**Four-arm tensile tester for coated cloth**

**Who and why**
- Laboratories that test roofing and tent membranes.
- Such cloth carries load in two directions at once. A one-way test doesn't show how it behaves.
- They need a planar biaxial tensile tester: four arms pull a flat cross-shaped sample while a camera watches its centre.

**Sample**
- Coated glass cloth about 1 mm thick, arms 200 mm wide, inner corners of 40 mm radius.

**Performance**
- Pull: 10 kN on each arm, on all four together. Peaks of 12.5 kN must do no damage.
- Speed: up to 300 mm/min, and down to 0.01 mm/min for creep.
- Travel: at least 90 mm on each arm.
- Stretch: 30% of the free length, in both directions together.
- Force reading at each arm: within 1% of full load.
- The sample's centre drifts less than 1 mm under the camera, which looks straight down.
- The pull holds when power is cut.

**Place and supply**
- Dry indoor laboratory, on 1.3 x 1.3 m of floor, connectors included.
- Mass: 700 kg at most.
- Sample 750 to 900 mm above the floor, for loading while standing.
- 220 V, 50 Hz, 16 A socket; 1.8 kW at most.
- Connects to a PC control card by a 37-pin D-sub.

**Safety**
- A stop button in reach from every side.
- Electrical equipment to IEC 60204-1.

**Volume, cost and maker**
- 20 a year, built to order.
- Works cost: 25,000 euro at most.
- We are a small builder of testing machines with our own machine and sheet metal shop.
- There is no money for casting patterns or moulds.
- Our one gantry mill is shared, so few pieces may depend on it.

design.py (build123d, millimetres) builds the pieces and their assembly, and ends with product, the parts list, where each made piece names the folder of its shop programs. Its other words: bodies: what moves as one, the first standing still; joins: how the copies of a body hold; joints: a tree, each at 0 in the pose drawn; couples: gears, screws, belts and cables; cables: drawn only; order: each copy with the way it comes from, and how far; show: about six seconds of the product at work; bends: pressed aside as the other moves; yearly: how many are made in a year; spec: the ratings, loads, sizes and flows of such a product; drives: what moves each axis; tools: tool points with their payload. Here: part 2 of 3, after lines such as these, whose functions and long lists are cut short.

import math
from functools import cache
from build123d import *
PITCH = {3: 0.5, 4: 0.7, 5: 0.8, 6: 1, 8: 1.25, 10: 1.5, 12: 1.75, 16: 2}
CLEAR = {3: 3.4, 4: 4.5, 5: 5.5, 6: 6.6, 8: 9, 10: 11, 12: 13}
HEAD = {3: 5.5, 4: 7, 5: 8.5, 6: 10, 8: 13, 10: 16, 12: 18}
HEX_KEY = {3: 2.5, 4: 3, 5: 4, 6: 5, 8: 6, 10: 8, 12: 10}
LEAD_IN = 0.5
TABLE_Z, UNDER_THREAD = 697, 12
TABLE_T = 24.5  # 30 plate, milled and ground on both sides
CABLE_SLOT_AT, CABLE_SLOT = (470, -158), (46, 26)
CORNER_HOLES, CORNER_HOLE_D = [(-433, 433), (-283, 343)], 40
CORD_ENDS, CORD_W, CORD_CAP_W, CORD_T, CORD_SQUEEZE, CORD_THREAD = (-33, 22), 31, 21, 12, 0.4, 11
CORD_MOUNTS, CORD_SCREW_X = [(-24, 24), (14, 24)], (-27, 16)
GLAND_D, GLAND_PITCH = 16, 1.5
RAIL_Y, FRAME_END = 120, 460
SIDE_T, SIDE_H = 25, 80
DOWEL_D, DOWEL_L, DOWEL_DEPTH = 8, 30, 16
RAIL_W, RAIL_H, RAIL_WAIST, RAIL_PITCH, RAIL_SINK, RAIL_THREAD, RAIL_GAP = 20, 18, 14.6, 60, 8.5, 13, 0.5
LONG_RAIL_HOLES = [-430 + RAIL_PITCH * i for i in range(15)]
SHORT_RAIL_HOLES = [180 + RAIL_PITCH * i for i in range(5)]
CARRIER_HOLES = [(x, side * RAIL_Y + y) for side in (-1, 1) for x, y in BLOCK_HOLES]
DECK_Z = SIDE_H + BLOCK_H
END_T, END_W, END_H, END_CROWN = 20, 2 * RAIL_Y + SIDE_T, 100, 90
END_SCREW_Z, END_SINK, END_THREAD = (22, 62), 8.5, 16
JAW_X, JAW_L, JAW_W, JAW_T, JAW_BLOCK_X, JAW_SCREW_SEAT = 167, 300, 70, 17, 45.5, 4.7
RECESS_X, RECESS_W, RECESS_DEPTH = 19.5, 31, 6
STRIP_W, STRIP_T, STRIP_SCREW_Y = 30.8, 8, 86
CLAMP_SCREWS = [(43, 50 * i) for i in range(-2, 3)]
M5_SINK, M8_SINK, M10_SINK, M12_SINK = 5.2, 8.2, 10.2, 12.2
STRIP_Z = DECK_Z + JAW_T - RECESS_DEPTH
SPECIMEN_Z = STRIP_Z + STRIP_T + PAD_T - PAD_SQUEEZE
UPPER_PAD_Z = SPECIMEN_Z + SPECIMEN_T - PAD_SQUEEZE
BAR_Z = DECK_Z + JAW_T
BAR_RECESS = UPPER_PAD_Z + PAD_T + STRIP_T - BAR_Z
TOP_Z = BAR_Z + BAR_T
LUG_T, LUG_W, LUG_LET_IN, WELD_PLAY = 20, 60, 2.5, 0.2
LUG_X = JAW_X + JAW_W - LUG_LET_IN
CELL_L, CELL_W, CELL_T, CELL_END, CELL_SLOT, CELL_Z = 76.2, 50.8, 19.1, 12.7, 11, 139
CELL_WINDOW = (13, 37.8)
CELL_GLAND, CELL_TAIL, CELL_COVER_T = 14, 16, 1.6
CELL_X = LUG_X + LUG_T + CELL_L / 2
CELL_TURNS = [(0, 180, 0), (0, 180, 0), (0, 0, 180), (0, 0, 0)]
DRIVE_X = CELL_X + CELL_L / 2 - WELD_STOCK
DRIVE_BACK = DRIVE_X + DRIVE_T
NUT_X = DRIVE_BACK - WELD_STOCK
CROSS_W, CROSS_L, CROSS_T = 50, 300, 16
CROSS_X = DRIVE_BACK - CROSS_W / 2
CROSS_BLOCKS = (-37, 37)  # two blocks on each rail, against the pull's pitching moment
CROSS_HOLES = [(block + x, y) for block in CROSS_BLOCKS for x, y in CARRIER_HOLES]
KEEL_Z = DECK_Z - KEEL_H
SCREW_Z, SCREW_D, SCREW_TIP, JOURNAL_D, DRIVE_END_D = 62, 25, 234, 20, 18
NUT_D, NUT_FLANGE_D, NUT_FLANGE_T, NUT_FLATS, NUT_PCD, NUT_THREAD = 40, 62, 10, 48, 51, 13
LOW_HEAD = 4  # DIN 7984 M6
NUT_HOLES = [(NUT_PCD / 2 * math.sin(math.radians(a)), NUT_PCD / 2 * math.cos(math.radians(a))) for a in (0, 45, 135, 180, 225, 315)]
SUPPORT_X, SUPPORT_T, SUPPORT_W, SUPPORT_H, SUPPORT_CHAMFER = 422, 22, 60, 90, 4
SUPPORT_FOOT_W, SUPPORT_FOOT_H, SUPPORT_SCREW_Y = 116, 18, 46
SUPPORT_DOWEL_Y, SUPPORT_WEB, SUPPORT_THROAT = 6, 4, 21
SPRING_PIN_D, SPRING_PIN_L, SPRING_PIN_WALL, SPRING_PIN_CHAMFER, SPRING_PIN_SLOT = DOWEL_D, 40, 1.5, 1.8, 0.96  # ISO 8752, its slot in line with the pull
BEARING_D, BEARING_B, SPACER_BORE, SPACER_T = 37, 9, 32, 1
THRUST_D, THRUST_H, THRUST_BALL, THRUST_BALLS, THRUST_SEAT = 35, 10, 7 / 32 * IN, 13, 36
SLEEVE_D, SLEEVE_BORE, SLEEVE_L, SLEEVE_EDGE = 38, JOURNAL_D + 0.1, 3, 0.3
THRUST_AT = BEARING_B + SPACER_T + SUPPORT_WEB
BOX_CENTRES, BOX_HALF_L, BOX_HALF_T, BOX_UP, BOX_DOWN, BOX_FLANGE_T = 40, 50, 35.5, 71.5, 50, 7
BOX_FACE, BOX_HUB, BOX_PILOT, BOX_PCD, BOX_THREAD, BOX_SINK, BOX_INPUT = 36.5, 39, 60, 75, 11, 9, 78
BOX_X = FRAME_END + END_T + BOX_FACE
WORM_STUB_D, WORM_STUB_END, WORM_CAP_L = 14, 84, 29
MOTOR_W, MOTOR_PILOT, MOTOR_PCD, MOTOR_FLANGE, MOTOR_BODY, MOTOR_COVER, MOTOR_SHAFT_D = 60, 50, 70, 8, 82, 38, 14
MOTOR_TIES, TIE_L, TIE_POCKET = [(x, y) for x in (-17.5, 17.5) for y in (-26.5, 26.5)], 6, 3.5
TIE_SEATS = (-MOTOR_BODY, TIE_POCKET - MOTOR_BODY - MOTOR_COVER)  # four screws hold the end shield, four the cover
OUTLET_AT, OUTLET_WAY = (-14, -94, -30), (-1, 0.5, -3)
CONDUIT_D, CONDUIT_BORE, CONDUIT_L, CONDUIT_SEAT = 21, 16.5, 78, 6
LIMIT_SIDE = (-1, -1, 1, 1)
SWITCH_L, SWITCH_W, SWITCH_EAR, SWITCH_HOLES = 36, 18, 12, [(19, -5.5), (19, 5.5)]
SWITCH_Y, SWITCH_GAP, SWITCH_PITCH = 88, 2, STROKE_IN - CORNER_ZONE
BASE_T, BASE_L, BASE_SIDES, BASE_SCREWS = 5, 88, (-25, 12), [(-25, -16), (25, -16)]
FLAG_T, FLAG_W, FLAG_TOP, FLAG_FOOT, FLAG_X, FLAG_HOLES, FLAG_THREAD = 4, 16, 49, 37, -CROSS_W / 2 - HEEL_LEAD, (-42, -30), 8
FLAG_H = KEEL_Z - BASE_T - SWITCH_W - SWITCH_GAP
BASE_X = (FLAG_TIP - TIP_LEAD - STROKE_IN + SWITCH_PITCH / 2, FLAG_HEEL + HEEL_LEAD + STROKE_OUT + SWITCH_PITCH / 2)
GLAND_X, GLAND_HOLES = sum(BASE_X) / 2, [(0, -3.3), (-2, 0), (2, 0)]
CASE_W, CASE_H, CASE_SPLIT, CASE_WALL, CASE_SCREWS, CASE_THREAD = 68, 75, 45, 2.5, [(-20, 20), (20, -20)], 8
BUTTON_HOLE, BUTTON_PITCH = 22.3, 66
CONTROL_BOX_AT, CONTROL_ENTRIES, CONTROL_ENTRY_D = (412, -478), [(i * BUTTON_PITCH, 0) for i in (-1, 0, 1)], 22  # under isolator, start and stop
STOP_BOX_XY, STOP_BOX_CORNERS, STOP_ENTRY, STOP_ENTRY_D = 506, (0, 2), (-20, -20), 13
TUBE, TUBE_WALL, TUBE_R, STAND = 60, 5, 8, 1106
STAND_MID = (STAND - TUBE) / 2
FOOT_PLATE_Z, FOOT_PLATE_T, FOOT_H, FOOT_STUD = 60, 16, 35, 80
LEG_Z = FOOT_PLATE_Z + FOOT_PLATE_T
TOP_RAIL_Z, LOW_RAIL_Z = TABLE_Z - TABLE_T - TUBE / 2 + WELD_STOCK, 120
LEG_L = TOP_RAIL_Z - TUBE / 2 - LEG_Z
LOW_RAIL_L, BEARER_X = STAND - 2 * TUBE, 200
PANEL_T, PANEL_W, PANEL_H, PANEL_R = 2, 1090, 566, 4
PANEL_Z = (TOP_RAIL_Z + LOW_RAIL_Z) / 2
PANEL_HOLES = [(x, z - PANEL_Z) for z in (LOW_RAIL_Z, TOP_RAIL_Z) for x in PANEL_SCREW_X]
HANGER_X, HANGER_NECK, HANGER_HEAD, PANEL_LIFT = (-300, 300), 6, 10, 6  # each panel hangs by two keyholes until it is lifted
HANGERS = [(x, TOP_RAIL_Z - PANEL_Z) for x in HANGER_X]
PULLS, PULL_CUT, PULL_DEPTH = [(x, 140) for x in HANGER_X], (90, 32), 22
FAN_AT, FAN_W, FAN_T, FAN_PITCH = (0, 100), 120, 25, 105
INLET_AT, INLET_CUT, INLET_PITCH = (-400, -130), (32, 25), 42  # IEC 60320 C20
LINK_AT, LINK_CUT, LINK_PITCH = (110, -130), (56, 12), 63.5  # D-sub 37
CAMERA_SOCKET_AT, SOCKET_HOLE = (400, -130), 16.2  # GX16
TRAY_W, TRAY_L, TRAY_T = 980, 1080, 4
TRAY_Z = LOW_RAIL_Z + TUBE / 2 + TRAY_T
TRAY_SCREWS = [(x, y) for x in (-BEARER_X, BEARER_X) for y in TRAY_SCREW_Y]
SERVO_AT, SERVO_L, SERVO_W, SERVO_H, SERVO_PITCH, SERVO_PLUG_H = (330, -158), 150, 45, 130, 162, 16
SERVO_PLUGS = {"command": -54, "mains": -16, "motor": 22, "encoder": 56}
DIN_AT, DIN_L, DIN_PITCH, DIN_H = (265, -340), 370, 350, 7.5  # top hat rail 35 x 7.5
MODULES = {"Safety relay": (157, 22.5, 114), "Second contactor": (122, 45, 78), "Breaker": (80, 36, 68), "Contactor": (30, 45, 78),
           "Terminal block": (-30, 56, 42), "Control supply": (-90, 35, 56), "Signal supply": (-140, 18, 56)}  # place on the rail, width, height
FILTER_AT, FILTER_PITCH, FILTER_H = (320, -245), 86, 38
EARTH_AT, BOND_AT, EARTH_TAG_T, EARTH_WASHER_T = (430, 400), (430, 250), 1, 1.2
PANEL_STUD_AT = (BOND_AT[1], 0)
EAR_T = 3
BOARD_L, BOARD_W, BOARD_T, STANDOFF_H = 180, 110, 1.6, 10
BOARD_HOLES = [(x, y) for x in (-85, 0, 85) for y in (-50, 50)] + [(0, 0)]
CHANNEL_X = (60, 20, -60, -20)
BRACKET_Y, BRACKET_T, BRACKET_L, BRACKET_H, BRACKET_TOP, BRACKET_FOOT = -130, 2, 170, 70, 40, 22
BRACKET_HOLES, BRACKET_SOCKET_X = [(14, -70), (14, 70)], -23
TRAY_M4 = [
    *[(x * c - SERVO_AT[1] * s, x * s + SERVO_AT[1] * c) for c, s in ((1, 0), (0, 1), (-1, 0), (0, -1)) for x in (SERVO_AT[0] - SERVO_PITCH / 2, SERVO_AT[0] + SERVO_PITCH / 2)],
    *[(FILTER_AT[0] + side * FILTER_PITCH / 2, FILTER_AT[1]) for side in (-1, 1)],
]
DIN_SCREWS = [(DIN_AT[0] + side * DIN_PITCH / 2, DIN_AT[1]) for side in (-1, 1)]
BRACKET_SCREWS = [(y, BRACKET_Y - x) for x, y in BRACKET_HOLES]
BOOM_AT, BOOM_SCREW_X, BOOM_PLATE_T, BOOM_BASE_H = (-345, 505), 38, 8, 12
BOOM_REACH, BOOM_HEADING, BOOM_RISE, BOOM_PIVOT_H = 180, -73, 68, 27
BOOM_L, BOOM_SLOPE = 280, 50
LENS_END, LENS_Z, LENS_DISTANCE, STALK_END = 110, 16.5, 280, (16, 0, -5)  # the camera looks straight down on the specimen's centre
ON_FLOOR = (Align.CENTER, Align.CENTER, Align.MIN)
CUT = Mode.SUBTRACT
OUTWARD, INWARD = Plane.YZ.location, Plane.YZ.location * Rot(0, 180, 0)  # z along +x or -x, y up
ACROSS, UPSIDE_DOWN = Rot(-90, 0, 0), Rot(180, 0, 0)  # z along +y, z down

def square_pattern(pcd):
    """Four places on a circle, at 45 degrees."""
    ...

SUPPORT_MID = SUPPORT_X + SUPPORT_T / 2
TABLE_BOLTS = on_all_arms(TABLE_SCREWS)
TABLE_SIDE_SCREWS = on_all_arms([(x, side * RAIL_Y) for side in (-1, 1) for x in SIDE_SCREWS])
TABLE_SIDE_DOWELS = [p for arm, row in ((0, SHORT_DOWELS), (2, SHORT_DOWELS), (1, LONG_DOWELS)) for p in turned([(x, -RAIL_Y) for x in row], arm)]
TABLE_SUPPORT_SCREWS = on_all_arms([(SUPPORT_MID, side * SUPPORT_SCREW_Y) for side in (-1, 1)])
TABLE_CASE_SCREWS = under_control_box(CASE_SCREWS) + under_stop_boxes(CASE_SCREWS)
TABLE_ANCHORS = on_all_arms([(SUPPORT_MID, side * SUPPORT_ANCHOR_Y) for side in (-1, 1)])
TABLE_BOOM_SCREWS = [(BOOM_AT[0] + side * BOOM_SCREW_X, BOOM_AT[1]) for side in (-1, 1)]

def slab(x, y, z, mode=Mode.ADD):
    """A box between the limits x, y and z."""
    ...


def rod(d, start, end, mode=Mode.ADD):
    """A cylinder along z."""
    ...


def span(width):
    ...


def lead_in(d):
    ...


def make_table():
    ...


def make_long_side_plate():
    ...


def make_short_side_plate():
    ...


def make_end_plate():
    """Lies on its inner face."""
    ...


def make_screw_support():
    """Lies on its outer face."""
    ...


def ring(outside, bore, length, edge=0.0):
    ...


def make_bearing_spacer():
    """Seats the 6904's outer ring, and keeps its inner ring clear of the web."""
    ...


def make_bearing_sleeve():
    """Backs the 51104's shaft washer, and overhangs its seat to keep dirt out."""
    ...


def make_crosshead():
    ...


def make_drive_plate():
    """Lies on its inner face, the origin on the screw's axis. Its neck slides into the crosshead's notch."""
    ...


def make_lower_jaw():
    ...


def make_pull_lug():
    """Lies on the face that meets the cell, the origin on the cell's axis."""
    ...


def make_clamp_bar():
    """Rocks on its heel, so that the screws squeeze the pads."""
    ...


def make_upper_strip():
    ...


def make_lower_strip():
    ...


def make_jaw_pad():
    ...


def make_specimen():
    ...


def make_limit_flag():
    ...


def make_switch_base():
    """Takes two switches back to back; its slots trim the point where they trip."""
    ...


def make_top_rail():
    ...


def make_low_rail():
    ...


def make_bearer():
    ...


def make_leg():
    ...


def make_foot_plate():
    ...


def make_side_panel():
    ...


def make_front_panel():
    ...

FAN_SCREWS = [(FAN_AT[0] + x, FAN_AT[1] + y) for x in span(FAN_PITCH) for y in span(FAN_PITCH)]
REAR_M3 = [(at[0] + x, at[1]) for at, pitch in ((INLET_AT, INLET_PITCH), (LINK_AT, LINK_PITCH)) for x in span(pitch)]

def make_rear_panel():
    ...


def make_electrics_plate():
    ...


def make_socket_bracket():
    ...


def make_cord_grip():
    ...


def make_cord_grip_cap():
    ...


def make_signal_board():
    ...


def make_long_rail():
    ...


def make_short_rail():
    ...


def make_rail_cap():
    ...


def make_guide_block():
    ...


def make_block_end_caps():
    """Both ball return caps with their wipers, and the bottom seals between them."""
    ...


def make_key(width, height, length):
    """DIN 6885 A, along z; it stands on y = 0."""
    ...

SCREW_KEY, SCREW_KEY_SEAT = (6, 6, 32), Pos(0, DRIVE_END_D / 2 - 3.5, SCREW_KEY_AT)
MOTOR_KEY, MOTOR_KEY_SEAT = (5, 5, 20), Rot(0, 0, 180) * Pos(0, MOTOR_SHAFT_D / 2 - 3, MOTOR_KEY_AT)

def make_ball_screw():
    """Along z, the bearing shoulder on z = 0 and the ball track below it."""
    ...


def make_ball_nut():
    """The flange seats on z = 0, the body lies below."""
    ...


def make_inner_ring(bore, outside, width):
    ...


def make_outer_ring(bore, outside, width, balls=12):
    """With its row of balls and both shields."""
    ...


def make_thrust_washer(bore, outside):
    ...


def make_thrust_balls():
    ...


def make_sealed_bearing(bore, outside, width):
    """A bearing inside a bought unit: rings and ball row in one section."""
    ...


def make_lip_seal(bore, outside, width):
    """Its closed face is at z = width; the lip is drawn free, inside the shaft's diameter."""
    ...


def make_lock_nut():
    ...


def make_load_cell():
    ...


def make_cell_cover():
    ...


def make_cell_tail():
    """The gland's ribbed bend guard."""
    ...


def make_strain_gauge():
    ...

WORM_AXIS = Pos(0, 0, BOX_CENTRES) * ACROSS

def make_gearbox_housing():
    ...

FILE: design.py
def make_worm():
    """Along z; the motor's shaft goes into its hollow end. The thread is drawn at its pitch diameter."""
    with BuildPart() as worm:
        for d, start, end in ((25, -73, -42), (28, -42, -38), (14, -38, 25), (18, -18, 18), (22, 25, 29), (17, 29, WORM_STUB_END - WORM_CAP_L + 2), (WORM_STUB_D, 29, WORM_STUB_END)):
            rod(d, start, end)
        rod(MOTOR_SHAFT_D + 0.02, -73, -46, CUT)
        slab(span(MOTOR_KEY[0]), (-MOTOR_SHAFT_D / 2 - 2.3, 0), (-73, -46), CUT)
        with Locations(Pos(0, 0, -73) * UPSIDE_DOWN):
            lead_in(MOTOR_SHAFT_D)
    return worm.part


def make_worm_wheel():
    """Bronze rim on a hollow keyed hub, along z. The teeth are drawn at their pitch diameter."""
    with BuildPart() as wheel:
        for d, reach in ((30, BOX_HUB), (37, 16), (66, 8)):
            rod(d, -reach, reach)
        Torus(BOX_CENTRES, 9.3, mode=CUT)
        Hole(DRIVE_END_D / 2 + 0.01)
        slab(span(SCREW_KEY[0]), (0, DRIVE_END_D / 2 + 2.8), span(2 * BOX_HUB), CUT)
        with Locations(Pos(0, 0, BOX_HUB), Pos(0, 0, -BOX_HUB) * UPSIDE_DOWN):
            lead_in(DRIVE_END_D)
    return wheel.part


def make_worm_cap():
    with BuildPart() as cap:
        rod(17, 0, WORM_CAP_L)
        fillet(cap.edges().sort_by(Axis.Z)[-1], 2.5)
        slab((0, 10), span(6), (0, WORM_CAP_L - 4))  # hood for the shaft's key
        rod(6, WORM_CAP_L - 0.6, WORM_CAP_L, CUT)
        rod(WORM_STUB_D, 0, WORM_CAP_L - 2, CUT)
    return cap.part


# Bought: servo motor. Its flange face lies on z = 0, its shaft points to +z, and -y is up.

OUTLET = ACROSS.inverse() * Plane(origin=OUTLET_AT, x_dir=(3, 0, -1), z_dir=OUTLET_WAY).location


def motor_section():
    """Square, with a flute at each corner for the flange screws."""
    with BuildSketch() as section:
        Rectangle(MOTOR_W, MOTOR_W)
        with GridLocations(MOTOR_W, MOTOR_W, 2, 2):
            RectangleRounded(21, 21, 5, mode=CUT)
        chamfer([v for v in section.vertices() if max(abs(v.X), abs(v.Y)) > MOTOR_W / 2 - 0.1], 1.5)
    return section.sketch


def make_motor_housing():
    with BuildPart() as housing:
        with BuildSketch():
            RectangleRounded(MOTOR_W, MOTOR_W, 5)
            with Locations(*square_pattern(MOTOR_PCD)):
                Circle(CLEAR[5] / 2, mode=CUT)
        extrude(amount=-MOTOR_FLANGE)
        extrude(motor_section(), amount=-MOTOR_BODY)
        chamfer(housing.faces().sort_by(Axis.Z)[0].edges(), 0.5)
        rod(MOTOR_PILOT - 0.04, 0, 3)
        with Locations(*MOTOR_TIES):
            rod(3, -MOTOR_BODY, TIE_L - MOTOR_BODY, CUT)
        with PolarLocations(MOTOR_W / 2, 4):
            slab(span(0.8), span(MOTOR_W), (-MOTOR_FLANGE - 0.6, -MOTOR_FLANGE), CUT)  # seam behind the flange
        for d, start, end in ((16, -MOTOR_BODY, 3), (35, -13, -2), (50, -70, -13), (26, -78, -70)):
            rod(d, start, end, CUT)
    return housing.part


def make_motor_stator():
    with BuildPart() as stator:
        with BuildSketch(Plane.XY.offset(-61)):
            Circle(25)
            Circle(14.5, mode=CUT)
            with PolarLocations(17, 12):
                Rectangle(8, 1.6, mode=CUT)
        extrude(amount=39)
        with Locations((0, 0, -67), (0, 0, -22)), PolarLocations(19.5, 12, start_angle=15):
            Box(7, 7, 6, align=ON_FLOOR)  # end turns of the twelve coils
    return stator.part


def make_motor_rotor():
    with BuildPart() as rotor:
        for d, start, end in ((MOTOR_SHAFT_D, 3, 30), (15, -13, 3), (18, -61, -13), (28, -61, -22), (13, -70, -61), (10, -90, -70), (30, -91, -90)):
            rod(d, start, end)  # shaft, journal, shoulder, magnets, shoulder, journal, code disc
        chamfer(rotor.edges().sort_by(Axis.Z)[-1], LEAD_IN)
        with Locations(MOTOR_KEY_SEAT):
            add(make_key(*MOTOR_KEY), mode=CUT)
    return rotor.part


def make_motor_encoder():
    with BuildPart() as encoder:
        rod(44, -96.6, -95)
        with PolarLocations(19, 3, start_angle=30):
            rod(4, -95, -MOTOR_BODY)
        slab((8, 15), span(8), (-95, -92))  # read head
        slab(span(10), span(10), (-98, -96.6))
    return encoder.part


def make_motor_cover():
    back = -MOTOR_BODY - MOTOR_COVER
    with BuildPart() as cover:
        with BuildSketch(Plane.XY.offset(back)):
            add(motor_section())
        extrude(amount=MOTOR_COVER)
        chamfer(cover.faces().sort_by(Axis.Z)[0].edges(), 1)
        with Locations(OUTLET):
            rod(CONDUIT_D + 3, -4, CONDUIT_SEAT + 8)
            rod(CONDUIT_D, CONDUIT_SEAT, CONDUIT_SEAT + 8, CUT)
            with Locations((0, 0, CONDUIT_SEAT + 1.9)):
                add(ring(CONDUIT_D + 1, CONDUIT_D - 1.2, 1))  # catches the conduit's first rib
        rod(47, back + 3, -MOTOR_BODY, CUT)
        with Locations(*square_pattern(MOTOR_PCD)):
            rod(10, back, 0, CUT)
        with Locations(*MOTOR_TIES):
            for z in TIE_SEATS:
                rod(8, z - TIE_POCKET, z, CUT)
                rod(3, z, z + TIE_L, CUT)
    return cover.part


def make_motor_conduit():
    with BuildPart() as conduit:
        with BuildSketch(Plane.XZ):
            with Locations((CONDUIT_BORE / 2, 0)):
                Rectangle(0.8, CONDUIT_L, align=Align.MIN)
            with Locations(*[(CONDUIT_BORE / 2, z) for z in range(0, CONDUIT_L, 3)]):
                Rectangle((CONDUIT_D - CONDUIT_BORE) / 2, 1.8, align=Align.MIN)
        revolve(axis=Axis.Z)
    return conduit.part


# Bought: camera arm

def make_boom_base():
    with BuildPart() as base:
        with BuildSketch():
            RectangleRounded(96, 70, 16)
        extrude(amount=BOOM_PLATE_T)
        Cone(31, 25, BOOM_BASE_H, align=ON_FLOOR)
        rod(28, BOOM_BASE_H, BOOM_BASE_H + 18)
        with GridLocations(2 * BOOM_SCREW_X, 0, 2, 1):
            Hole(CLEAR[6] / 2)
    return base.part


def make_boom_link():
    with BuildPart() as link:
        for x, z, height in ((8, 13, 22), (BOOM_REACH / 2, 34, 28), (BOOM_REACH - 8, BOOM_RISE - 15, 26)):
            with BuildSketch(Plane.YZ.offset(x)), Locations((0, z)):
                RectangleRounded(38, height, 8)
        loft()
        rod(50, 0, 26)
        rod(28, 0, 18, CUT)
        with Locations((BOOM_REACH, 0, BOOM_RISE)):
            rod(50, -32, 0)
            rod(28, -22, 0, CUT)
    return link.part


def make_boom_knuckle():
    with BuildPart() as knuckle:
        rod(28, -22, 0)
        rod(48, 0, 3)
        slab(span(36), span(34), (0, BOOM_PIVOT_H))
        with Locations(Pos(0, 0, BOOM_PIVOT_H) * ACROSS):
            rod(42, -17, 17)
            rod(12, -28, 28)
    return knuckle.part


def make_boom():
    """The gas spring link along x from its pivot, with a ribbed cover and a cable duct below."""
    with BuildPart() as boom:
        for x, width, height in ((0, 52, 42), (BOOM_L / 2, 50, 46), (BOOM_L - 30, 42, 38)):
            with BuildSketch(Plane.YZ.offset(x)):
                RectangleRounded(width, height, 9)
        loft(ruled=True)
        with Locations(ACROSS):
            rod(44, -27, 27)
        with BuildSketch(Plane.XZ):
            Polygon((45, -12), (85, -44), (200, -44), (235, -12), align=None)
        extrude(amount=15, both=True)
        with BuildSketch(*[Plane.YZ.offset(x) for x in range(58, 170, 10)]), Locations((0, 5)):
            RectangleRounded(55, 40, 8)
        extrude(amount=6.5)
        slab((-25, 30), span(34.2), span(60), CUT)
        with Locations(ACROSS):
            Hole(12 / 2)
        with Locations(OUTWARD):
            rod(20, BOOM_L - 30, BOOM_L - 8)
        with Locations(BOOM.inverse() * STALK * OUTWARD):  # the socket closes over the ball
            rod(30, -15, 7)
            Sphere(12, mode=CUT)
    return boom.part


CAMERA_SCREWS = [(42, 0), (64, 0)]


def make_boom_head():
    """Ball, stalk along x, and the upright tongue for the camera."""
    with BuildPart() as head:
        Sphere(12, rotation=(0, 0, 180))
        with Locations(OUTWARD):
            rod(10, 0, 28)
            rod(12, 28, AIM.length)
        with Locations(STALK.inverse() * CAMERA):
            slab((6, 74), span(28), span(4))
            with Locations(STALK_END):
                Box(20, 28, 14)
            with Locations(*CAMERA_SCREWS):
                rod(CLEAR[3], -2, 2, CUT)
    return head.part


def make_camera():
    with BuildPart() as camera:
        slab((32, 74), span(29), (2, 31))
        fillet(camera.edges().filter_by(Axis.X), 2)
        with Locations(Pos(0, 0, LENS_Z) * OUTWARD):
            rod(26, 74, 80)
            rod(30, 80, LENS_END)
            rod(24, LENS_END - 3, LENS_END, CUT)
        with Locations(*CAMERA_SCREWS):
            rod(3, 2, 9, CUT)
    return camera.part


# Bought: electrics

def make_limit_switch():
    """Senses upward, above the origin; its lead leaves at +x."""
    with BuildPart() as switch:
        slab(span(SWITCH_W), span(SWITCH_W), (0, SWITCH_W))
        slab((0, SWITCH_L - SWITCH_W / 2), span(SWITCH_W), (0, SWITCH_EAR))
        with Locations(*SWITCH_HOLES):
            Hole(CLEAR[3] / 2)
    return switch.part


def make_lead_gland():
    """Hangs from z = 0; its rubber insert grips three leads."""
    with BuildPart() as gland:
        rod(GLAND_D, -20, 8)
        for top, height in ((0, 4), (-7, 14)):
            with BuildSketch(Plane.XY.offset(top)):
                RegularPolygon(19 / 2, 6, major_radius=False)
            extrude(amount=-height)
        rod(11.5, -12, 8, CUT)
        with Locations(*GLAND_HOLES):
            Hole(3 / 2)
    return gland.part


def make_servo_drive():
    """Lies on its mounting flange, with its four plugs on top."""
    with BuildPart() as drive:
        Box(SERVO_PITCH + 12, SERVO_W, EAR_T, align=ON_FLOOR)
        Box(SERVO_L, SERVO_W, SERVO_H, align=ON_FLOOR)
        with Locations(*[(0, SERVO_W / 2, z) for z in range(12, 100, 9)]):
            Box(SERVO_L, 24, 6, mode=CUT)  # heat sink
        with Locations(*[(x, 0, SERVO_H) for x in SERVO_PLUGS.values()]):
            Box(26, 14, SERVO_PLUG_H, align=ON_FLOOR)
        with GridLocations(SERVO_PITCH, 0, 2, 1):
            Hole(CLEAR[4] / 2)
    return drive.part


def make_din_rail():
    with BuildPart() as rail:
        with BuildSketch(Plane.YZ):
            Polygon((0, 0), (13.5, 0), (13.5, DIN_H - 1), (17.5, DIN_H - 1), (17.5, DIN_H), (12.5, DIN_H), (12.5, 1), (0, 1), align=None)
            mirror(about=Plane.YZ)
        extrude(amount=DIN_L / 2, both=True)
        with GridLocations(DIN_PITCH, 0, 2, 1):
            Hole(CLEAR[4] / 2)
    return rail.part


def make_module(name):
    """Clips over the DIN rail, whose top is z = 0. A row of terminals lies on each shoulder."""
    _, width, height = MODULES[name]
    with BuildPart() as module:
        slab(span(width), span(84), (-4, height - 16))
        slab(span(width), span(45), (0, height))
        slab(span(width), span(35.1), (-1.1, 0), CUT)
        slab(span(width), span(32), (-4, 0), CUT)
        slab(span(width - 8), span(10), (height, height + 4))
    return module.part


def make_mains_filter():
    with BuildPart() as can:
        Box(FILTER_PITCH - 14, 50, FILTER_H, align=ON_FLOOR)
        fillet(can.edges().filter_by(Axis.Z), 4)
        Box(FILTER_PITCH + 12, 20, EAR_T, align=ON_FLOOR)
        with GridLocations(FILTER_PITCH, 0, 2, 1):
            Hole(CLEAR[4] / 2)
    return can.part


def make_earth_tag():
    with BuildPart() as tag:
        with BuildSketch():
            SlotOverall(36, 10)
            Circle(5.3 / 2, mode=CUT)
        extrude(amount=EARTH_TAG_T)
    return tag.part


def case_shell(count, low, high):
    """The part between two heights of a box for that many controls in a row."""
    length = CASE_W + (count - 1) * BUTTON_PITCH
    with BuildPart() as shell:
        with BuildSketch():
            RectangleRounded(length, CASE_W, 5)
        extrude(amount=CASE_H)
        fillet(shell.edges().group_by(Axis.Z)[-1], 2)
        with BuildSketch(Plane.XY.offset(CASE_WALL)):
            RectangleRounded(length - 2 * CASE_WALL, CASE_W - 2 * CASE_WALL, 5 - CASE_WALL)
        extrude(amount=CASE_H - 2 * CASE_WALL, mode=CUT)
        with GridLocations(length - 11, CASE_W - 11, 2, 2):
            rod(9, 0, CASE_H - 2)
            rod(6, CASE_H - 2, CASE_H, CUT)  # the lid's captive screws
        with GridLocations(BUTTON_PITCH, 0, count, 1):
            rod(BUTTON_HOLE, CASE_SPLIT, CASE_H, CUT)
        with Locations(*CASE_SCREWS):
            rod(CLEAR[4], 0, CASE_WALL, CUT)
        slab(span(2 * length), span(2 * CASE_W), (low, high), Mode.INTERSECT)
    return shell.part


def make_case_base(entries, d):
    with BuildPart() as base:
        add(case_shell(len(entries), 0, CASE_SPLIT))
        with Locations(*entries):
            rod(d, 0, CASE_WALL, CUT)
    return base.part


def make_case_lid(count):
    return case_shell(count, CASE_SPLIT, CASE_H)


def make_button_body():
    """Collar and M22 barrel of a panel control; the panel's front is z = 0."""
    with BuildPart() as body:
        rod(29.5, 0, 11)
        chamfer(body.edges().sort_by(Axis.Z)[-1], 1)
        rod(22, -20, 0)
    return body.part


def make_button_nut():
    return ring(29, 22, 6, 0.5)


def make_contact_block(width, depth):
    with BuildPart() as block:
        slab(span(width), span(42), (-depth, -14))
        rod(22, -20, -14, CUT)
    return block.part


def make_stop_head():
    with BuildPart() as head:
        rod(40, 22, 39)
        fillet(head.edges().sort_by(Axis.Z)[-1], 8)
        rod(20, 11, 22)
    return head.part


def make_start_head():
    with BuildPart() as head:
        rod(22, 11, 14)
    return head.part


def make_isolator_knob():
    with BuildPart() as knob:
        rod(34, 11, 16)
        slab(span(10), span(42), (16, 32))
        fillet(knob.edges().filter_by(Axis.X).group_by(Axis.Z)[-1], 5)
    return knob.part


def panel_connector(cut_out, pitch, depth):
    """Its flange lies on the panel's front, z = 0."""
    width, height = cut_out
    with BuildPart() as connector:
        with BuildSketch():
            RectangleRounded(pitch + 9, height + 5, 3)
            with GridLocations(pitch, 0, 2, 1):
                Circle(CLEAR[3] / 2, mode=CUT)
        extrude(amount=EAR_T)
        slab(span(width - 0.6), span(height - 0.6), (-depth, 0))
        slab(span(width - 4), span(height - 4), (6 - depth, EAR_T), CUT)
    return connector.part


def make_mains_inlet():
    with BuildPart() as inlet:
        add(panel_connector(INLET_CUT, INLET_PITCH, 22))
        with Locations((-6.5, -4), (6.5, -4), (0, 4)):
            slab(span(5), span(2), (-16, -2))
    return inlet.part


def make_link_socket():
    return panel_connector(LINK_CUT, LINK_PITCH, 10)


def make_signal_socket():
    """GX16; its flange lies behind the panel, on z = 0."""
    with BuildPart() as socket:
        rod(16, -7.5, 11.5)
        rod(19, -2.5, 0)
        rod(13.2, 1, 11.5, CUT)
        slab(span(1.6), (5.6, 7), (1, 11.5))  # key
    return socket.part


def make_signal_plug():
    with BuildPart() as plug:
        rod(19, 5, 15)
        rod(17, 15, 40)
        rod(16, 5, 11.5, CUT)
        rod(12.9, 1, 11.5)
        slab(span(2), (5.4, 7), (1, 11.5), CUT)
    return plug.part


def make_fan():
    with BuildPart() as fan:
        with BuildSketch():
            RectangleRounded(FAN_W, FAN_W, 6)
            Circle(FAN_W / 2 - 2, mode=CUT)
            with GridLocations(FAN_PITCH, FAN_PITCH, 2, 2):
                Circle(4 / 2, mode=CUT)
        extrude(amount=-FAN_T)
        rod(42, -FAN_T, -4)
        with PolarLocations(0, 4):
            slab((0, FAN_W / 2 - 1), span(5), (-FAN_T, 2 - FAN_T))
        with Locations((0, 0, -13)), PolarLocations(36, 7):
            Box(38, 22, 1.5, rotation=(40, 0, 0))
    return fan.part


# Bought: fasteners and feet

@cache
def make_cap_screw(m, length, low_head=None):
    """ISO 4762, or DIN 7984 with a low head."""
    height, key = (low_head, HEX_KEY[m] - 1) if low_head else (m, HEX_KEY[m])
    with BuildPart() as screw:
        rod(HEAD[m], 0, height)
        rod(m, -length, 0)
        rims = screw.edges().filter_by(GeomType.CIRCLE).sort_by(Axis.Z)
        chamfer([rims[0], rims[-1]], m / 10)
        with BuildSketch(Plane.XY.offset(height)):
            RegularPolygon(key / 2, 6, major_radius=False)
        extrude(amount=-0.55 * height, mode=CUT)
    return screw.part


def make_hanger_stud():
    """Its shoulder seats on z = 0."""
    with BuildPart() as stud:
        rod(5, -10, 0)
        rod(HANGER_NECK, 0, PANEL_T + 1)
        rod(HANGER_HEAD, PANEL_T + 1, PANEL_T + 4)
        chamfer(stud.edges().sort_by(Axis.Z)[-1], 1)
        with BuildSketch(Plane.XY.offset(PANEL_T + 4)):
            RegularPolygon(3 / 2, 6, major_radius=False)
        extrude(amount=-2, mode=CUT)
    return stud.part


def make_panel_pull():
    """A closed finger pocket; its flange lies on the panel's front, z = 0."""
    width, height = (size - 0.4 for size in PULL_CUT)
    with BuildPart() as pull:
        with BuildSketch():
            RectangleRounded(width + 12, height + 12, 5)
        extrude(amount=2)
        slab(span(width), span(height), (-PULL_DEPTH, 0))
        with BuildSketch(Plane.YZ):  # barbs
            Polygon((0, -PANEL_T - 0.1), (0, -PANEL_T - 5), (height / 2, -PANEL_T - 5), (height / 2 + 0.7, -PANEL_T - 0.1), align=None)
            mirror(about=Plane.YZ)
        extrude(amount=10, both=True)
        slab(span(width - 3), span(height - 3), (1.5 - PULL_DEPTH, 2), CUT)
    return pull.part


def make_blanking_plug():
    """Shuts the spare cable hole; its rim lies on the table, z = 0."""
    with BuildPart() as plug:
        rod(CORNER_HOLE_D + 4, 0, 1.5)
        rod(CORNER_HOLE_D - 1, -14, 0)
        with Locations((0, 0, -6), (0, 0, -9), (0, 0, -12)):
            Cone(CORNER_HOLE_D / 2 - 0.5, CORNER_HOLE_D / 2 + 0.2, 1.5)  # ribs, drawn free
        rod(CORNER_HOLE_D - 3, -14, 0, CUT)
    return plug.part


def make_earth_stud():
    """Self-clinching, its head flush with the sheet's far face on z = 0."""
    with BuildPart() as stud:
        rod(5, 0, 12)
        chamfer(stud.edges().sort_by(Axis.Z)[-1], 0.6)
    return stud.part


def make_connector_nut():
    """ISO 10511 M3."""
    with BuildPart() as nut:
        add(make_hex_nut(3, 5.5, 2.4))
        add(ring(5, 3, 4))
    return nut.part


def make_dowel(d):
    with BuildPart() as dowel:
        rod(d, 0, DOWEL_L)
        chamfer(dowel.edges().filter_by(GeomType.CIRCLE), d / 10)
    return dowel.part


def make_spring_pin():
    with BuildPart() as pin:
        with Locations((0, 0, -SPRING_PIN_L / 2)):
            Cylinder(SPRING_PIN_D / 2, SPRING_PIN_L)
            chamfer(pin.edges().filter_by(GeomType.CIRCLE), SPRING_PIN_CHAMFER, 0.5 * SPRING_PIN_WALL)
            Cylinder(SPRING_PIN_D / 2 - SPRING_PIN_WALL, SPRING_PIN_L, mode=Mode.SUBTRACT)
        with Locations((0, -SPRING_PIN_D / 2, -SPRING_PIN_L / 2)):
            Box(SPRING_PIN_SLOT, SPRING_PIN_D, SPRING_PIN_L, mode=Mode.SUBTRACT)
    return pin.part


def make_earth_washer():
    """DIN 127 B, pressed flat."""
    with BuildPart() as washer:
        add(ring(9.2, 5.1, EARTH_WASHER_T))
        slab((0, 5), span(0.8), (0, EARTH_WASHER_T), CUT)
    return washer.part


def make_hex_nut(m, flats, height):
    with BuildPart() as nut:
        with BuildSketch():
            RegularPolygon(flats / 2, 6, major_radius=False)
            Circle(m / 2, mode=CUT)
        extrude(amount=height)
    return nut.part


def make_standoff():
    with BuildPart() as standoff:
        add(make_hex_nut(3, 5.5, STANDOFF_H))
        rod(3, -6, 3)
    return standoff.part


def make_levelling_foot():
    with BuildPart() as foot:
        with BuildSketch(Plane.XZ):
            Polygon((0, 0), (40, 0), (40, 5), (15, 22), (8, 22), (8, FOOT_H + FOOT_STUD), (0, FOOT_H + FOOT_STUD), align=None)
        revolve(axis=Axis.Z)
        with BuildSketch(Plane.XY.offset(FOOT_H)):
            RegularPolygon(12, 6, major_radius=False)
        extrude(amount=-9)
    return foot.part


# Places

TOP = Pos(0, 0, TABLE_Z)
SIDES = [Rot(0, 0, 90 * k) for k in range(4)]
ARMS = [TOP * side for side in SIDES]
LONG_SIDES = [ARMS[1] * Pos(0, y) for y in span(2 * RAIL_Y)]
SHORT_SIDES = [ARMS[k] * Pos(0, y) for k in (0, 2) for y in span(2 * RAIL_Y)]
RAIL_HOLES = [side * Pos(x, 0, SIDE_H + RAIL_H) for sides, holes in ((LONG_SIDES, LONG_RAIL_HOLES), (SHORT_SIDES, SHORT_RAIL_HOLES)) for side in sides for x in holes]
BLOCKS = [arm * Pos(x, y, SIDE_H) for arm in ARMS for x in (JAW_X + JAW_BLOCK_X, CROSS_X + CROSS_BLOCKS[0], CROSS_X + CROSS_BLOCKS[1]) for y in span(2 * RAIL_Y)]
ENDS = [arm * Pos(FRAME_END, y) * OUTWARD for arm in ARMS for y in span(2 * RAIL_Y)]
SPINDLES = [arm * Pos(0, 0, SCREW_Z) * OUTWARD for arm in ARMS]
JOURNALS = [spindle * Pos(0, 0, SUPPORT_X) for spindle in SPINDLES]
THRUSTS = [journal * Pos(0, 0, THRUST_AT) for journal in JOURNALS]
GRIPS = [arm * Pos(JAW_X, 0) for arm in ARMS]
CELLS = [arm * Pos(CELL_X, 0, CELL_Z) * Rot(*turn) for arm, turn in zip(ARMS, CELL_TURNS)]
BOXES = [arm * Pos(BOX_X, 0, SCREW_Z) for arm in ARMS]
WORMS = [box * WORM_AXIS for box in BOXES]
MOTORS = [worm * Pos(0, 0, -BOX_INPUT) for worm in WORMS]
FLAGS = [arm * Pos(CROSS_X + FLAG_X, side * SWITCH_Y, KEEL_Z - FLAG_H) * Rot(0, 0, 180) for arm, side in zip(ARMS, LIMIT_SIDE)]
BASES = [arm * Pos(x, side * SWITCH_Y) * Rot(0, 0, 90 - 90 * side) for arm, side in zip(ARMS, LIMIT_SIDE) for x in BASE_X]
SWITCHES = [arm * Pos(BASE_X[base], side * SWITCH_Y, BASE_T) * Rot(0, 0, turn) * Pos(SWITCH_PITCH / 2, 0)
            for arm, side in zip(ARMS, LIMIT_SIDE) for base, turn in ((0, 180), (0, 0), (1, 180))]
GLANDS = [arm * Pos(GLAND_X, side * SWITCH_Y, -TABLE_T) * Rot(0, 0, 90 - 90 * side) for arm, side in zip(ARMS, LIMIT_SIDE)]
CORNERS = [side * Pos(STAND_MID, STAND_MID) for side in SIDES]
PANELS = [side * Pos(STAND / 2, 0, PANEL_Z) * OUTWARD for side in SIDES]
REAR, FRONT = PANELS[1] * Pos(0, 0, PANEL_T), PANELS[3] * Pos(0, 0, PANEL_T)
CONTROL_BOX, STOP_BOXES = TOP * Pos(*CONTROL_BOX_AT), [ARMS[corner] * Pos(STOP_BOX_XY, STOP_BOX_XY) for corner in STOP_BOX_CORNERS]
CONTROLS = [CONTROL_BOX * Pos(*at, CASE_H) for at in CONTROL_ENTRIES] + [box * Pos(0, 0, CASE_H) for box in STOP_BOXES]
ISOLATOR, START, *STOPS = CONTROLS
TRAY = Pos(0, 0, TRAY_Z)
SERVOS = [TRAY * side * Pos(*SERVO_AT) for side in SIDES]
ON_DIN = {name: TRAY * Pos(DIN_AT[0] + x, DIN_AT[1], DIN_H) for name, (x, _, _) in MODULES.items()}
BOARD = TRAY * Pos(0, 0, STANDOFF_H)
BRACKET = TRAY * Pos(0, BRACKET_Y) * Rot(0, 0, -90)
SOCKETS = [BRACKET * Pos(BRACKET_SOCKET_X, y, BRACKET_H - BRACKET_T) for y in CHANNEL_X] + [PANELS[1] * Pos(*CAMERA_SOCKET_AT)]
CORD_GRIPS = [place * Pos(0, 0, -TABLE_T - CORD_T) for place in (*[arm * Pos(*CABLE_SLOT_AT) for arm in ARMS], TOP * Pos(*CORNER_HOLES[0]))]
# Earth points, each on bare metal: five on the electrics plate, one on each panel, and one each on the table and the stand
TRAY_EARTHS = [TRAY * side * Pos(*BOND_AT) for side in SIDES] + [TRAY * Pos(*EARTH_AT)]
PANEL_EARTHS = [panel * Pos(*PANEL_STUD_AT) * UPSIDE_DOWN for panel in PANELS]
FRAME_EARTHS = [TOP * Pos(*BOND_AT, -TABLE_T) * UPSIDE_DOWN, SIDES[2] * Pos(STAND_MID - TUBE / 2, BOND_AT[1], TOP_RAIL_Z) * INWARD]
EARTHS = TRAY_EARTHS + PANEL_EARTHS + FRAME_EARTHS
BOOM_LINK = TOP * Pos(*BOOM_AT, BOOM_BASE_H) * Rot(0, 0, BOOM_HEADING)
KNUCKLE = BOOM_LINK * Pos(BOOM_REACH, 0, BOOM_RISE) * Rot(0, 0, -90 - BOOM_HEADING)
BOOM = KNUCKLE * Pos(0, 0, BOOM_PIVOT_H) * Rot(0, -BOOM_SLOPE, 0)
BALL = (BOOM * Pos(BOOM_L, 0)).position
CAMERA = Plane(origin=(0, 0, TABLE_Z + SPECIMEN_Z + LENS_DISTANCE), x_dir=(0, 0, -1), z_dir=(1, 0, 0)).location * Pos(-LENS_END, 0, -LENS_Z)
AIM = (CAMERA * Pos(*STALK_END)).position - BALL
STALK = Plane(origin=BALL, x_dir=AIM, z_dir=AIM.cross(Vector(0, 0, 1).cross(AIM))).location


if __name__ == "__main__":
    def each(shape, places):
        return [place * shape for place in places]

    assembly = Compound(children=[
        TOP * make_table(),  # Table-1
        *each(make_top_rail(), [s * Pos(STAND_MID, 0, TOP_RAIL_Z) for s in SIDES]),  # Top rail
        *each(make_low_rail(), [s * Pos(STAND_MID, 0, LOW_RAIL_Z) for s in SIDES]),  # Low rail
        *each(make_bearer(), [Pos(x, 0, LOW_RAIL_Z) for x in (-BEARER_X, BEARER_X)]),  # Bearer
        *each(make_leg(), [c * Pos(0, 0, LEG_Z + LEG_L / 2) * ACROSS for c in CORNERS]),  # Leg
        *each(make_foot_plate(), [c * Pos(0, 0, FOOT_PLATE_Z) for c in CORNERS]),  # Foot plate
        *each(make_levelling_foot(), CORNERS),  # Levelling foot
        *each(make_hex_nut(16, 24, 8), [c * Pos(0, 0, FOOT_PLATE_Z - 8) for c in CORNERS]),  # Foot nut
        *each(make_cap_screw(8, 25), [TOP * Pos(*p, -M8_SINK) for p in TABLE_BOLTS]),  # Table screw
        TOP * Pos(*CORNER_HOLES[1]) * make_blanking_plug(),  # Blanking plug-1
        *each(make_long_side_plate(), LONG_SIDES),  # Long side plate
        *each(make_short_side_plate(), SHORT_SIDES),  # Short side plate
        *each(make_cap_screw(10, 40), [TOP * Pos(*p, -TABLE_T) * UPSIDE_DOWN for p in TABLE_SIDE_SCREWS]),  # Side plate screw
        *each(make_dowel(DOWEL_D), [TOP * Pos(*p, -DOWEL_L / 2) for p in TABLE_SIDE_DOWELS]),  # Side plate dowel
        *each(make_long_rail(), [s * Pos(0, 0, SIDE_H) for s in LONG_SIDES]),  # Long rail
        *each(make_short_rail(), [s * Pos(0, 0, SIDE_H) for s in SHORT_SIDES]),  # Short rail
        *each(make_cap_screw(5, 20), [h * Pos(0, 0, -RAIL_SINK) for h in RAIL_HOLES]),  # Rail screw
        *each(make_rail_cap(), RAIL_HOLES),  # Rail cap
        *each(make_end_plate(), [a * Pos(FRAME_END, 0) * OUTWARD for a in ARMS]),  # End plate
        *each(make_cap_screw(8, 25), [e * Pos(0, z, END_T - END_SINK) for e in ENDS for z in END_SCREW_Z]),  # End plate screw
        *each(make_guide_block(), BLOCKS),  # Guide block
        *each(make_block_end_caps(), BLOCKS),  # Block end caps
        *each(make_crosshead(), [a * Pos(CROSS_X, 0, DECK_Z) for a in ARMS]),  # Crosshead
        *each(make_cap_screw(5, 16), [a * Pos(CROSS_X + x, y, DECK_Z + CROSS_T - M5_SINK) for a in ARMS for x, y in CROSS_HOLES]),  # Crosshead screw
        *each(make_drive_plate(), [s * Pos(0, 0, DRIVE_X) for s in SPINDLES]),  # Drive plate
        *each(make_limit_flag(), FLAGS),  # Limit flag
        *each(make_cap_screw(4, 10), [f * Pos(x, 0, FLAG_H - FLAG_T) * UPSIDE_DOWN for f in FLAGS for x in FLAG_HOLES]),  # Flag screw
        *each(make_load_cell(), CELLS),  # Load cell
        *each(make_cell_cover(), [c * Rot(turn, 0, 0) * Pos(0, 0, CELL_T / 2) for c in CELLS for turn in (0, 180)]),  # Cell cover
        *each(make_cell_tail(), [c * Pos(0, -CELL_W / 2 - CELL_GLAND) * Rot(90, 0, 0) for c in CELLS]),  # Cell tail

        *each(make_strain_gauge(), [c * wall * Pos(x, 0, CELL_WINDOW[0] / 2) for c in CELLS for wall in (OUTWARD, INWARD) for x in (-10, 10)]),  # Strain gauge
        *each(make_cap_screw(12, 20), [a * Pos(x, 0, CELL_Z) * way for a in ARMS for x, way in ((LUG_X + M12_SINK, INWARD), (DRIVE_BACK - M12_SINK, OUTWARD))]),  # Cell screw
        *each(make_lower_jaw(), [g * Pos(0, 0, DECK_Z) for g in GRIPS]),  # Lower jaw
        *each(make_pull_lug(), [a * Pos(LUG_X + LUG_T, 0, CELL_Z) * INWARD for a in ARMS]),  # Pull lug
        *each(make_cap_screw(5, 10), [g * Pos(JAW_BLOCK_X + x, y, DECK_Z + JAW_SCREW_SEAT) for g in GRIPS for x, y in CARRIER_HOLES]),  # Jaw screw
        *each(make_lower_strip(), [g * Pos(RECESS_X, 0, STRIP_Z) for g in GRIPS]),  # Lower strip
        *each(make_cap_screw(5, 12), [g * Pos(RECESS_X, y, STRIP_Z + STRIP_T - M5_SINK) for g in GRIPS for y in span(2 * STRIP_SCREW_Y)]),  # Lower strip screw
        *each(make_upper_strip(), [g * Pos(RECESS_X, 0, BAR_Z + BAR_RECESS) * UPSIDE_DOWN for g in GRIPS]),  # Upper strip
        *each(make_cap_screw(8, 12), [g * Pos(RECESS_X, y, TOP_Z - M8_SINK) for g in GRIPS for y in span(2 * STRIP_SCREW_Y)]),  # Upper strip screw
        *each(make_jaw_pad(), [g * Pos(RECESS_X, 0, z) for g in GRIPS for z in (STRIP_Z + STRIP_T, UPPER_PAD_Z)]),  # Jaw pad
        *each(make_clamp_bar(), [g * Pos(0, 0, BAR_Z) for g in GRIPS]),  # Clamp bar
        *each(make_cap_screw(10, 30), [g * Pos(*p, TOP_Z - M10_SINK) for g in GRIPS for p in CLAMP_SCREWS]),  # Clamp screw
        TOP * Pos(0, 0, SPECIMEN_Z) * make_specimen(),  # Specimen-1
        *each(make_ball_screw(), JOURNALS),  # Ball screw
        *each(make_ball_nut(), [s * Pos(0, 0, NUT_X) for s in SPINDLES]),  # Ball nut
        *each(make_cap_screw(6, 20, LOW_HEAD), [s * Pos(*p, NUT_X + NUT_FLANGE_T) for s in SPINDLES for p in NUT_HOLES]),  # Nut screw
        *each(make_screw_support(), [a * Pos(SUPPORT_X + SUPPORT_T, 0) * INWARD for a in ARMS]),  # Screw support
        *each(make_cap_screw(10, 30), [TOP * Pos(*p, SUPPORT_FOOT_H - M10_SINK) for p in TABLE_SUPPORT_SCREWS]),  # Support screw
        *each(make_cap_screw(12, 40), [TOP * Pos(*p, -TABLE_T) * UPSIDE_DOWN for p in TABLE_ANCHORS]),  # Anchor screw
        *each(make_spring_pin(), [a * Pos(SUPPORT_MID, y, SPRING_PIN_L - TABLE_T) * Rot(0, 0, 90) for a in ARMS for y in span(2 * SUPPORT_DOWEL_Y)]),  # Support dowel
        *each(make_outer_ring(JOURNAL_D, BEARING_D, BEARING_B), JOURNALS),  # Bearing outer ring
        *each(make_inner_ring(JOURNAL_D, BEARING_D, BEARING_B), JOURNALS),  # Bearing inner ring
        *each(make_bearing_spacer(), [j * Pos(0, 0, BEARING_B) for j in JOURNALS]),  # Bearing spacer
        *each(make_thrust_washer(SUPPORT_THROAT, THRUST_D), THRUSTS),  # Thrust housing washer
        *each(make_thrust_balls(), [t * Pos(0, 0, THRUST_H / 2) for t in THRUSTS]),  # Thrust balls
        *each(make_thrust_washer(JOURNAL_D, THRUST_D - 0.2), [t * Pos(0, 0, THRUST_H) * UPSIDE_DOWN for t in THRUSTS]),  # Thrust shaft washer
        *each(make_bearing_sleeve(), [t * Pos(0, 0, THRUST_H + SLEEVE_L) * UPSIDE_DOWN for t in THRUSTS]),  # Bearing sleeve
        *each(make_lock_nut(), [t * Pos(0, 0, THRUST_H + SLEEVE_L) for t in THRUSTS]),  # Lock nut
        *each(make_key(*SCREW_KEY), [j * SCREW_KEY_SEAT for j in JOURNALS]),  # Screw key
        *each(make_gearbox_housing(), BOXES),  # Gearbox housing
        *each(make_cap_screw(5, BOX_FLANGE_T), [w * Pos(*p, -BOX_HALF_L - BOX_FLANGE_T) * UPSIDE_DOWN for w in WORMS for p in square_pattern(MOTOR_PCD)]),  # Gearbox flange screw
        *each(make_worm_wheel(), [b * OUTWARD for b in BOXES]),  # Worm wheel
        *each(make_sealed_bearing(30, 55, 13), [b * way * Pos(0, 0, 16) for b in BOXES for way in (INWARD, OUTWARD)]),  # Hub bearing
        *each(make_lip_seal(30, 42, 7), [b * way * Pos(0, 0, 31) for b in BOXES for way in (INWARD, OUTWARD)]),  # Hub seal
        *each(make_worm(), WORMS),  # Worm
        *each(make_sealed_bearing(25, 47, 12), [w * Pos(0, 0, -54) for w in WORMS]),  # Worm front bearing
        *each(make_sealed_bearing(17, 40, 12), [w * Pos(0, 0, 29) for w in WORMS]),  # Worm rear bearing
        *each(make_lip_seal(25, 47, 7), [w * Pos(0, 0, -56) * UPSIDE_DOWN for w in WORMS]),  # Worm front seal
        *each(make_lip_seal(17, 46, 7), [w * Pos(0, 0, 42) for w in WORMS]),  # Worm rear seal
        *each(make_worm_cap(), [w * Pos(0, 0, WORM_STUB_END + 2 - WORM_CAP_L) for w in WORMS]),  # Worm cap
        *each(make_cap_screw(6, 20), [s * Pos(*p, FRAME_END + BOX_SINK) * UPSIDE_DOWN for s in SPINDLES for p in square_pattern(BOX_PCD)]),  # Gearbox screw
        *each(make_motor_housing(), MOTORS),  # Motor housing
        *each(make_motor_stator(), MOTORS),  # Motor stator
        *each(make_motor_rotor(), MOTORS),  # Motor rotor
        *each(make_sealed_bearing(15, 35, 11), [m * Pos(0, 0, -13) for m in MOTORS]),  # Motor front bearing
        *each(make_sealed_bearing(10, 26, 8), [m * Pos(0, 0, -78) for m in MOTORS]),  # Motor rear bearing
        *each(make_motor_encoder(), MOTORS),  # Motor encoder
        *each(make_motor_cover(), MOTORS),  # Motor cover
        *each(make_cap_screw(3, TIE_L), [m * Pos(*p, z) * UPSIDE_DOWN for m in MOTORS for z in TIE_SEATS for p in MOTOR_TIES]),  # Motor tie screw
        *each(make_key(*MOTOR_KEY), [m * MOTOR_KEY_SEAT for m in MOTORS]),  # Motor key
        *each(make_cap_screw(5, 16), [m * Pos(*p, -MOTOR_FLANGE) * UPSIDE_DOWN for m in MOTORS for p in square_pattern(MOTOR_PCD)]),  # Motor screw
        *each(make_motor_conduit(), [m * OUTLET * Pos(0, 0, CONDUIT_SEAT) for m in MOTORS]),  # Motor conduit
        *each(make_switch_base(), BASES),  # Switch base
        *each(make_limit_switch(), SWITCHES[::3] + SWITCHES[2::3]),  # Limit switch
        *each(make_limit_switch(), SWITCHES[1::3]),  # Corner limit switch
        *each(make_cap_screw(3, 16), [s * Pos(*p, SWITCH_EAR) for s in SWITCHES for p in SWITCH_HOLES]),  # Switch screw
        *each(make_cap_screw(5, 16), [b * Pos(*p, BASE_T) for b in BASES for p in BASE_SCREWS]),  # Base screw
        *each(make_lead_gland(), GLANDS),  # Lead gland
        *each(make_cord_grip(), CORD_GRIPS),  # Cord grip
        *each(make_cap_screw(5, 20), [c * Pos(*p) * UPSIDE_DOWN for c in CORD_GRIPS for p in CORD_MOUNTS]),  # Cord grip screw
        *each(make_cord_grip_cap(), CORD_GRIPS),  # Cord grip cap
        *each(make_cap_screw(4, 30), [c * Pos(x, -CORD_CAP_W, CORD_T / 2) * Rot(90, 0, 0) for c in CORD_GRIPS for x in CORD_SCREW_X]),  # Cord cap screw
        *each(make_side_panel(), PANELS[::2]),  # Side panel
        PANELS[3] * make_front_panel(),  # Front panel-1
        PANELS[1] * make_rear_panel(),  # Rear panel-1
        *each(make_cap_screw(5, 12), [panel * Pos(*p, PANEL_T) for panel in PANELS for p in PANEL_HOLES]),  # Panel screw
        *each(make_hanger_stud(), [panel * Pos(*p) for panel in PANELS for p in HANGERS]),  # Hanger stud
        *each(make_panel_pull(), [panel * Pos(*p, PANEL_T) for panel in PANELS for p in PULLS]),  # Panel pull
        CONTROL_BOX * make_case_base(CONTROL_ENTRIES, CONTROL_ENTRY_D),  # Control box-1
        CONTROL_BOX * make_case_lid(len(CONTROL_ENTRIES)),  # Control box lid-1
        *each(make_case_base([STOP_ENTRY], STOP_ENTRY_D), STOP_BOXES),  # Stop box
        *each(make_case_lid(1), STOP_BOXES),  # Stop box lid
        *each(make_cap_screw(4, 8), [TOP * Pos(*p, CASE_WALL) for p in TABLE_CASE_SCREWS]),  # Box screw
        ISOLATOR * make_button_body(),  # Isolator body-1
        ISOLATOR * make_isolator_knob(),  # Isolator knob-1
        ISOLATOR * make_contact_block(44, 60),  # Isolator contacts-1
        START * make_button_body(),  # Start button body-1
        START * make_start_head(),  # Start head-1
        *each(make_button_body(), STOPS),  # Stop button body
        *each(make_stop_head(), STOPS),  # Stop head
        *each(make_contact_block(30, 47), (START, *STOPS)),  # Contact block
        *each(make_button_nut(), [b * Pos(0, 0, -CASE_WALL - 6) for b in CONTROLS]),  # Button nut
        REAR * Pos(*INLET_AT) * make_mains_inlet(),  # Mains inlet-1
        REAR * Pos(*LINK_AT) * make_link_socket(),  # Link socket-1
        *each(make_cap_screw(3, 10), [REAR * Pos(*p, EAR_T) for p in REAR_M3]),  # Connector screw
        *each(make_connector_nut(), [PANELS[1] * Pos(*p) * UPSIDE_DOWN for p in REAR_M3]),  # Connector nut
        PANELS[1] * Pos(*FAN_AT) * make_fan(),  # Fan-1
        *each(make_cap_screw(4, 12), [REAR * Pos(*p) for p in FAN_SCREWS]),  # Fan screw
        TRAY * Pos(0, 0, -TRAY_T) * make_electrics_plate(),  # Electrics plate-1
        *each(make_cap_screw(5, 12), [TRAY * Pos(*p) for p in TRAY_SCREWS]),  # Electrics plate screw
        *each(make_servo_drive(), SERVOS),  # Servo drive
        TRAY * Pos(*FILTER_AT) * make_mains_filter(),  # Mains filter-1
        TRAY * Pos(*DIN_AT) * make_din_rail(),  # DIN rail-1
        ON_DIN["Breaker"] * make_module("Breaker"),  # Breaker-1
        ON_DIN["Contactor"] * make_module("Contactor"),  # Contactor-1
        ON_DIN["Second contactor"] * make_module("Second contactor"),  # Second contactor-1
        ON_DIN["Safety relay"] * make_module("Safety relay"),  # Safety relay-1
        ON_DIN["Terminal block"] * make_module("Terminal block"),  # Terminal block-1
        ON_DIN["Control supply"] * make_module("Control supply"),  # Control supply-1
        ON_DIN["Signal supply"] * make_module("Signal supply"),  # Signal supply-1
        BRACKET * make_socket_bracket(),  # Socket bracket-1
        *each(make_cap_screw(4, 8), [TRAY * Pos(*p, z) for places, z in ((TRAY_M4, EAR_T), (DIN_SCREWS, 1), (BRACKET_SCREWS, BRACKET_T)) for p in places]),  # Mounting screw
        *each(make_earth_stud(), [e * Pos(0, 0, -t) for earths, t in ((TRAY_EARTHS, TRAY_T), (PANEL_EARTHS, PANEL_T)) for e in earths]),  # Earth stud
        *each(make_earth_tag(), EARTHS),  # Earth tag
        *each(make_earth_washer(), [e * Pos(0, 0, EARTH_TAG_T) for e in EARTHS]),  # Earth washer
        *each(make_hex_nut(5, 8, 4.7), [e * Pos(0, 0, EARTH_TAG_T + EARTH_WASHER_T) for e in TRAY_EARTHS + PANEL_EARTHS]),  # Earth nut
        *each(make_cap_screw(5, 10), [e * Pos(0, 0, EARTH_TAG_T + EARTH_WASHER_T) for e in FRAME_EARTHS]),  # Earth screw
        *each(make_signal_socket(), SOCKETS),  # Signal socket
        *each(make_hex_nut(16, 19, 2.5), [s * Pos(0, 0, PANEL_T) for s in SOCKETS]),  # Socket nut
        *each(make_signal_plug(), SOCKETS),  # Signal plug
        *each(make_standoff(), [TRAY * Pos(*p) for p in BOARD_HOLES]),  # Standoff
        BOARD * make_signal_board(),  # Signal board-1
        *each(make_cap_screw(3, 6), [BOARD * Pos(*p, BOARD_T) for p in BOARD_HOLES]),  # Board screw
        TOP * Pos(*BOOM_AT) * make_boom_base(),  # Boom base-1
        *each(make_cap_screw(6, 20), [TOP * Pos(*p, BOOM_PLATE_T) for p in TABLE_BOOM_SCREWS]),  # Boom screw
        BOOM_LINK * make_boom_link(),  # Boom link-1
        KNUCKLE * make_boom_knuckle(),  # Boom knuckle-1
        BOOM * make_boom(),  # Boom-1
        STALK * make_boom_head(),  # Boom head-1
        CAMERA * make_camera(),  # Camera-1
        *each(make_cap_screw(3, 10), [CAMERA * Pos(*p, -2) * UPSIDE_DOWN for p in CAMERA_SCREWS]),  # Camera screw
    ])


# The product's lists

def spot(place, *local):
    return (place * Pos(*local)).position


def way(place, *local):
    return (spot(place, *local) - place.position).normalized()


def copies(name, count):
    return [f"{name}-{i + 1}" for i in range(count)]


def of(arm, *names, count=1):
    """That arm's copies of pieces of which each arm has count."""
    return [f"{name}-{arm * count + i + 1}" for name in names for i in range(count)]


def thread(d, start, end, pitch=None, male=False):
    return {"male": male, "d": d, "pitch": pitch or PITCH[d], "from": start, "to": end}


def bought(name, material, finish, grams, *threads):
    return {"bought": name, "material": material, "finish": finish, "grams": grams, **({"threads": threads} if threads else {})}


S235, S355, C45, DC01 = "mild steel S235", "structural steel S355", "steel C45", "steel DC01"
MADE = [
    (S235, "bright steel", ["Table", "Long side plate", "Short side plate", "End plate"]),
    (S355, "bright steel", ["Lower jaw", "Pull lug"]),
    (C45, "bright steel", ["Screw support", "Clamp bar"]),
    (S355, "blackened steel", ["Crosshead", "Drive plate"]),
    (C45, "blackened steel", ["Upper strip", "Lower strip", "Bearing spacer", "Bearing sleeve"]),
    (S235, "light grey paint", ["Top rail", "Low rail", "Bearer", "Leg", "Foot plate"]),
    (DC01, "light grey paint", ["Side panel", "Front panel", "Rear panel"]),
    (DC01, "zinc steel", ["Socket bracket"]),
    (S355, "zinc steel", ["Limit flag"]),
    (S235, "zinc steel", ["Switch base"]),
    ("galvanised steel DX51D", "zinc steel", ["Electrics plate"]),
    ("acetal (POM)", "black plastic", ["Cord grip", "Cord grip cap"]),
    ("rubber NBR", "black rubber", ["Jaw pad"]),
    ("FR4", "green plastic", ["Signal board"]),
]
CAP_SCREWS = {  # class 12.9 where black, 8.8 where zinc plated
    "M3x6": ["Board"], "M3x10": ["Camera", "Connector"], "M3x16": ["Switch"], "M4x8": ["Mounting", "Box"], "M4x10": ["Flag"], "M4x12": ["Fan"], "M4x30": ["Cord cap"],
    "M5x10": ["Earth", "Jaw"], "M5x12": ["Lower strip", "Panel", "Electrics plate"], "M5x16": ["Crosshead", "Motor", "Base"], "M5x20": ["Rail", "Cord grip"],
    "M6x20": ["Gearbox", "Boom"], "M8x12": ["Upper strip"], "M8x25": ["Table", "End plate"],
    "M10x30": ["Clamp", "Support"], "M10x40": ["Side plate"], "M12x20": ["Cell"], "M12x40": ["Anchor"],
}
BLACK_SCREWS = ("Crosshead", "Jaw", "Motor", "Rail", "Gearbox", "End plate", "Support", "Anchor", "Side plate", "Cell")
GUIDE = "six-row profile rail carriage 20 (KUSE20-H type), 71 long over its end caps, holes 32 x 36, light preload, 52 kN static, 333 N m in pitch"
BALL_SCREW = "ball screw and nut 25 x 5, six circuits, ends machined, 24 kN, 72 kN static"
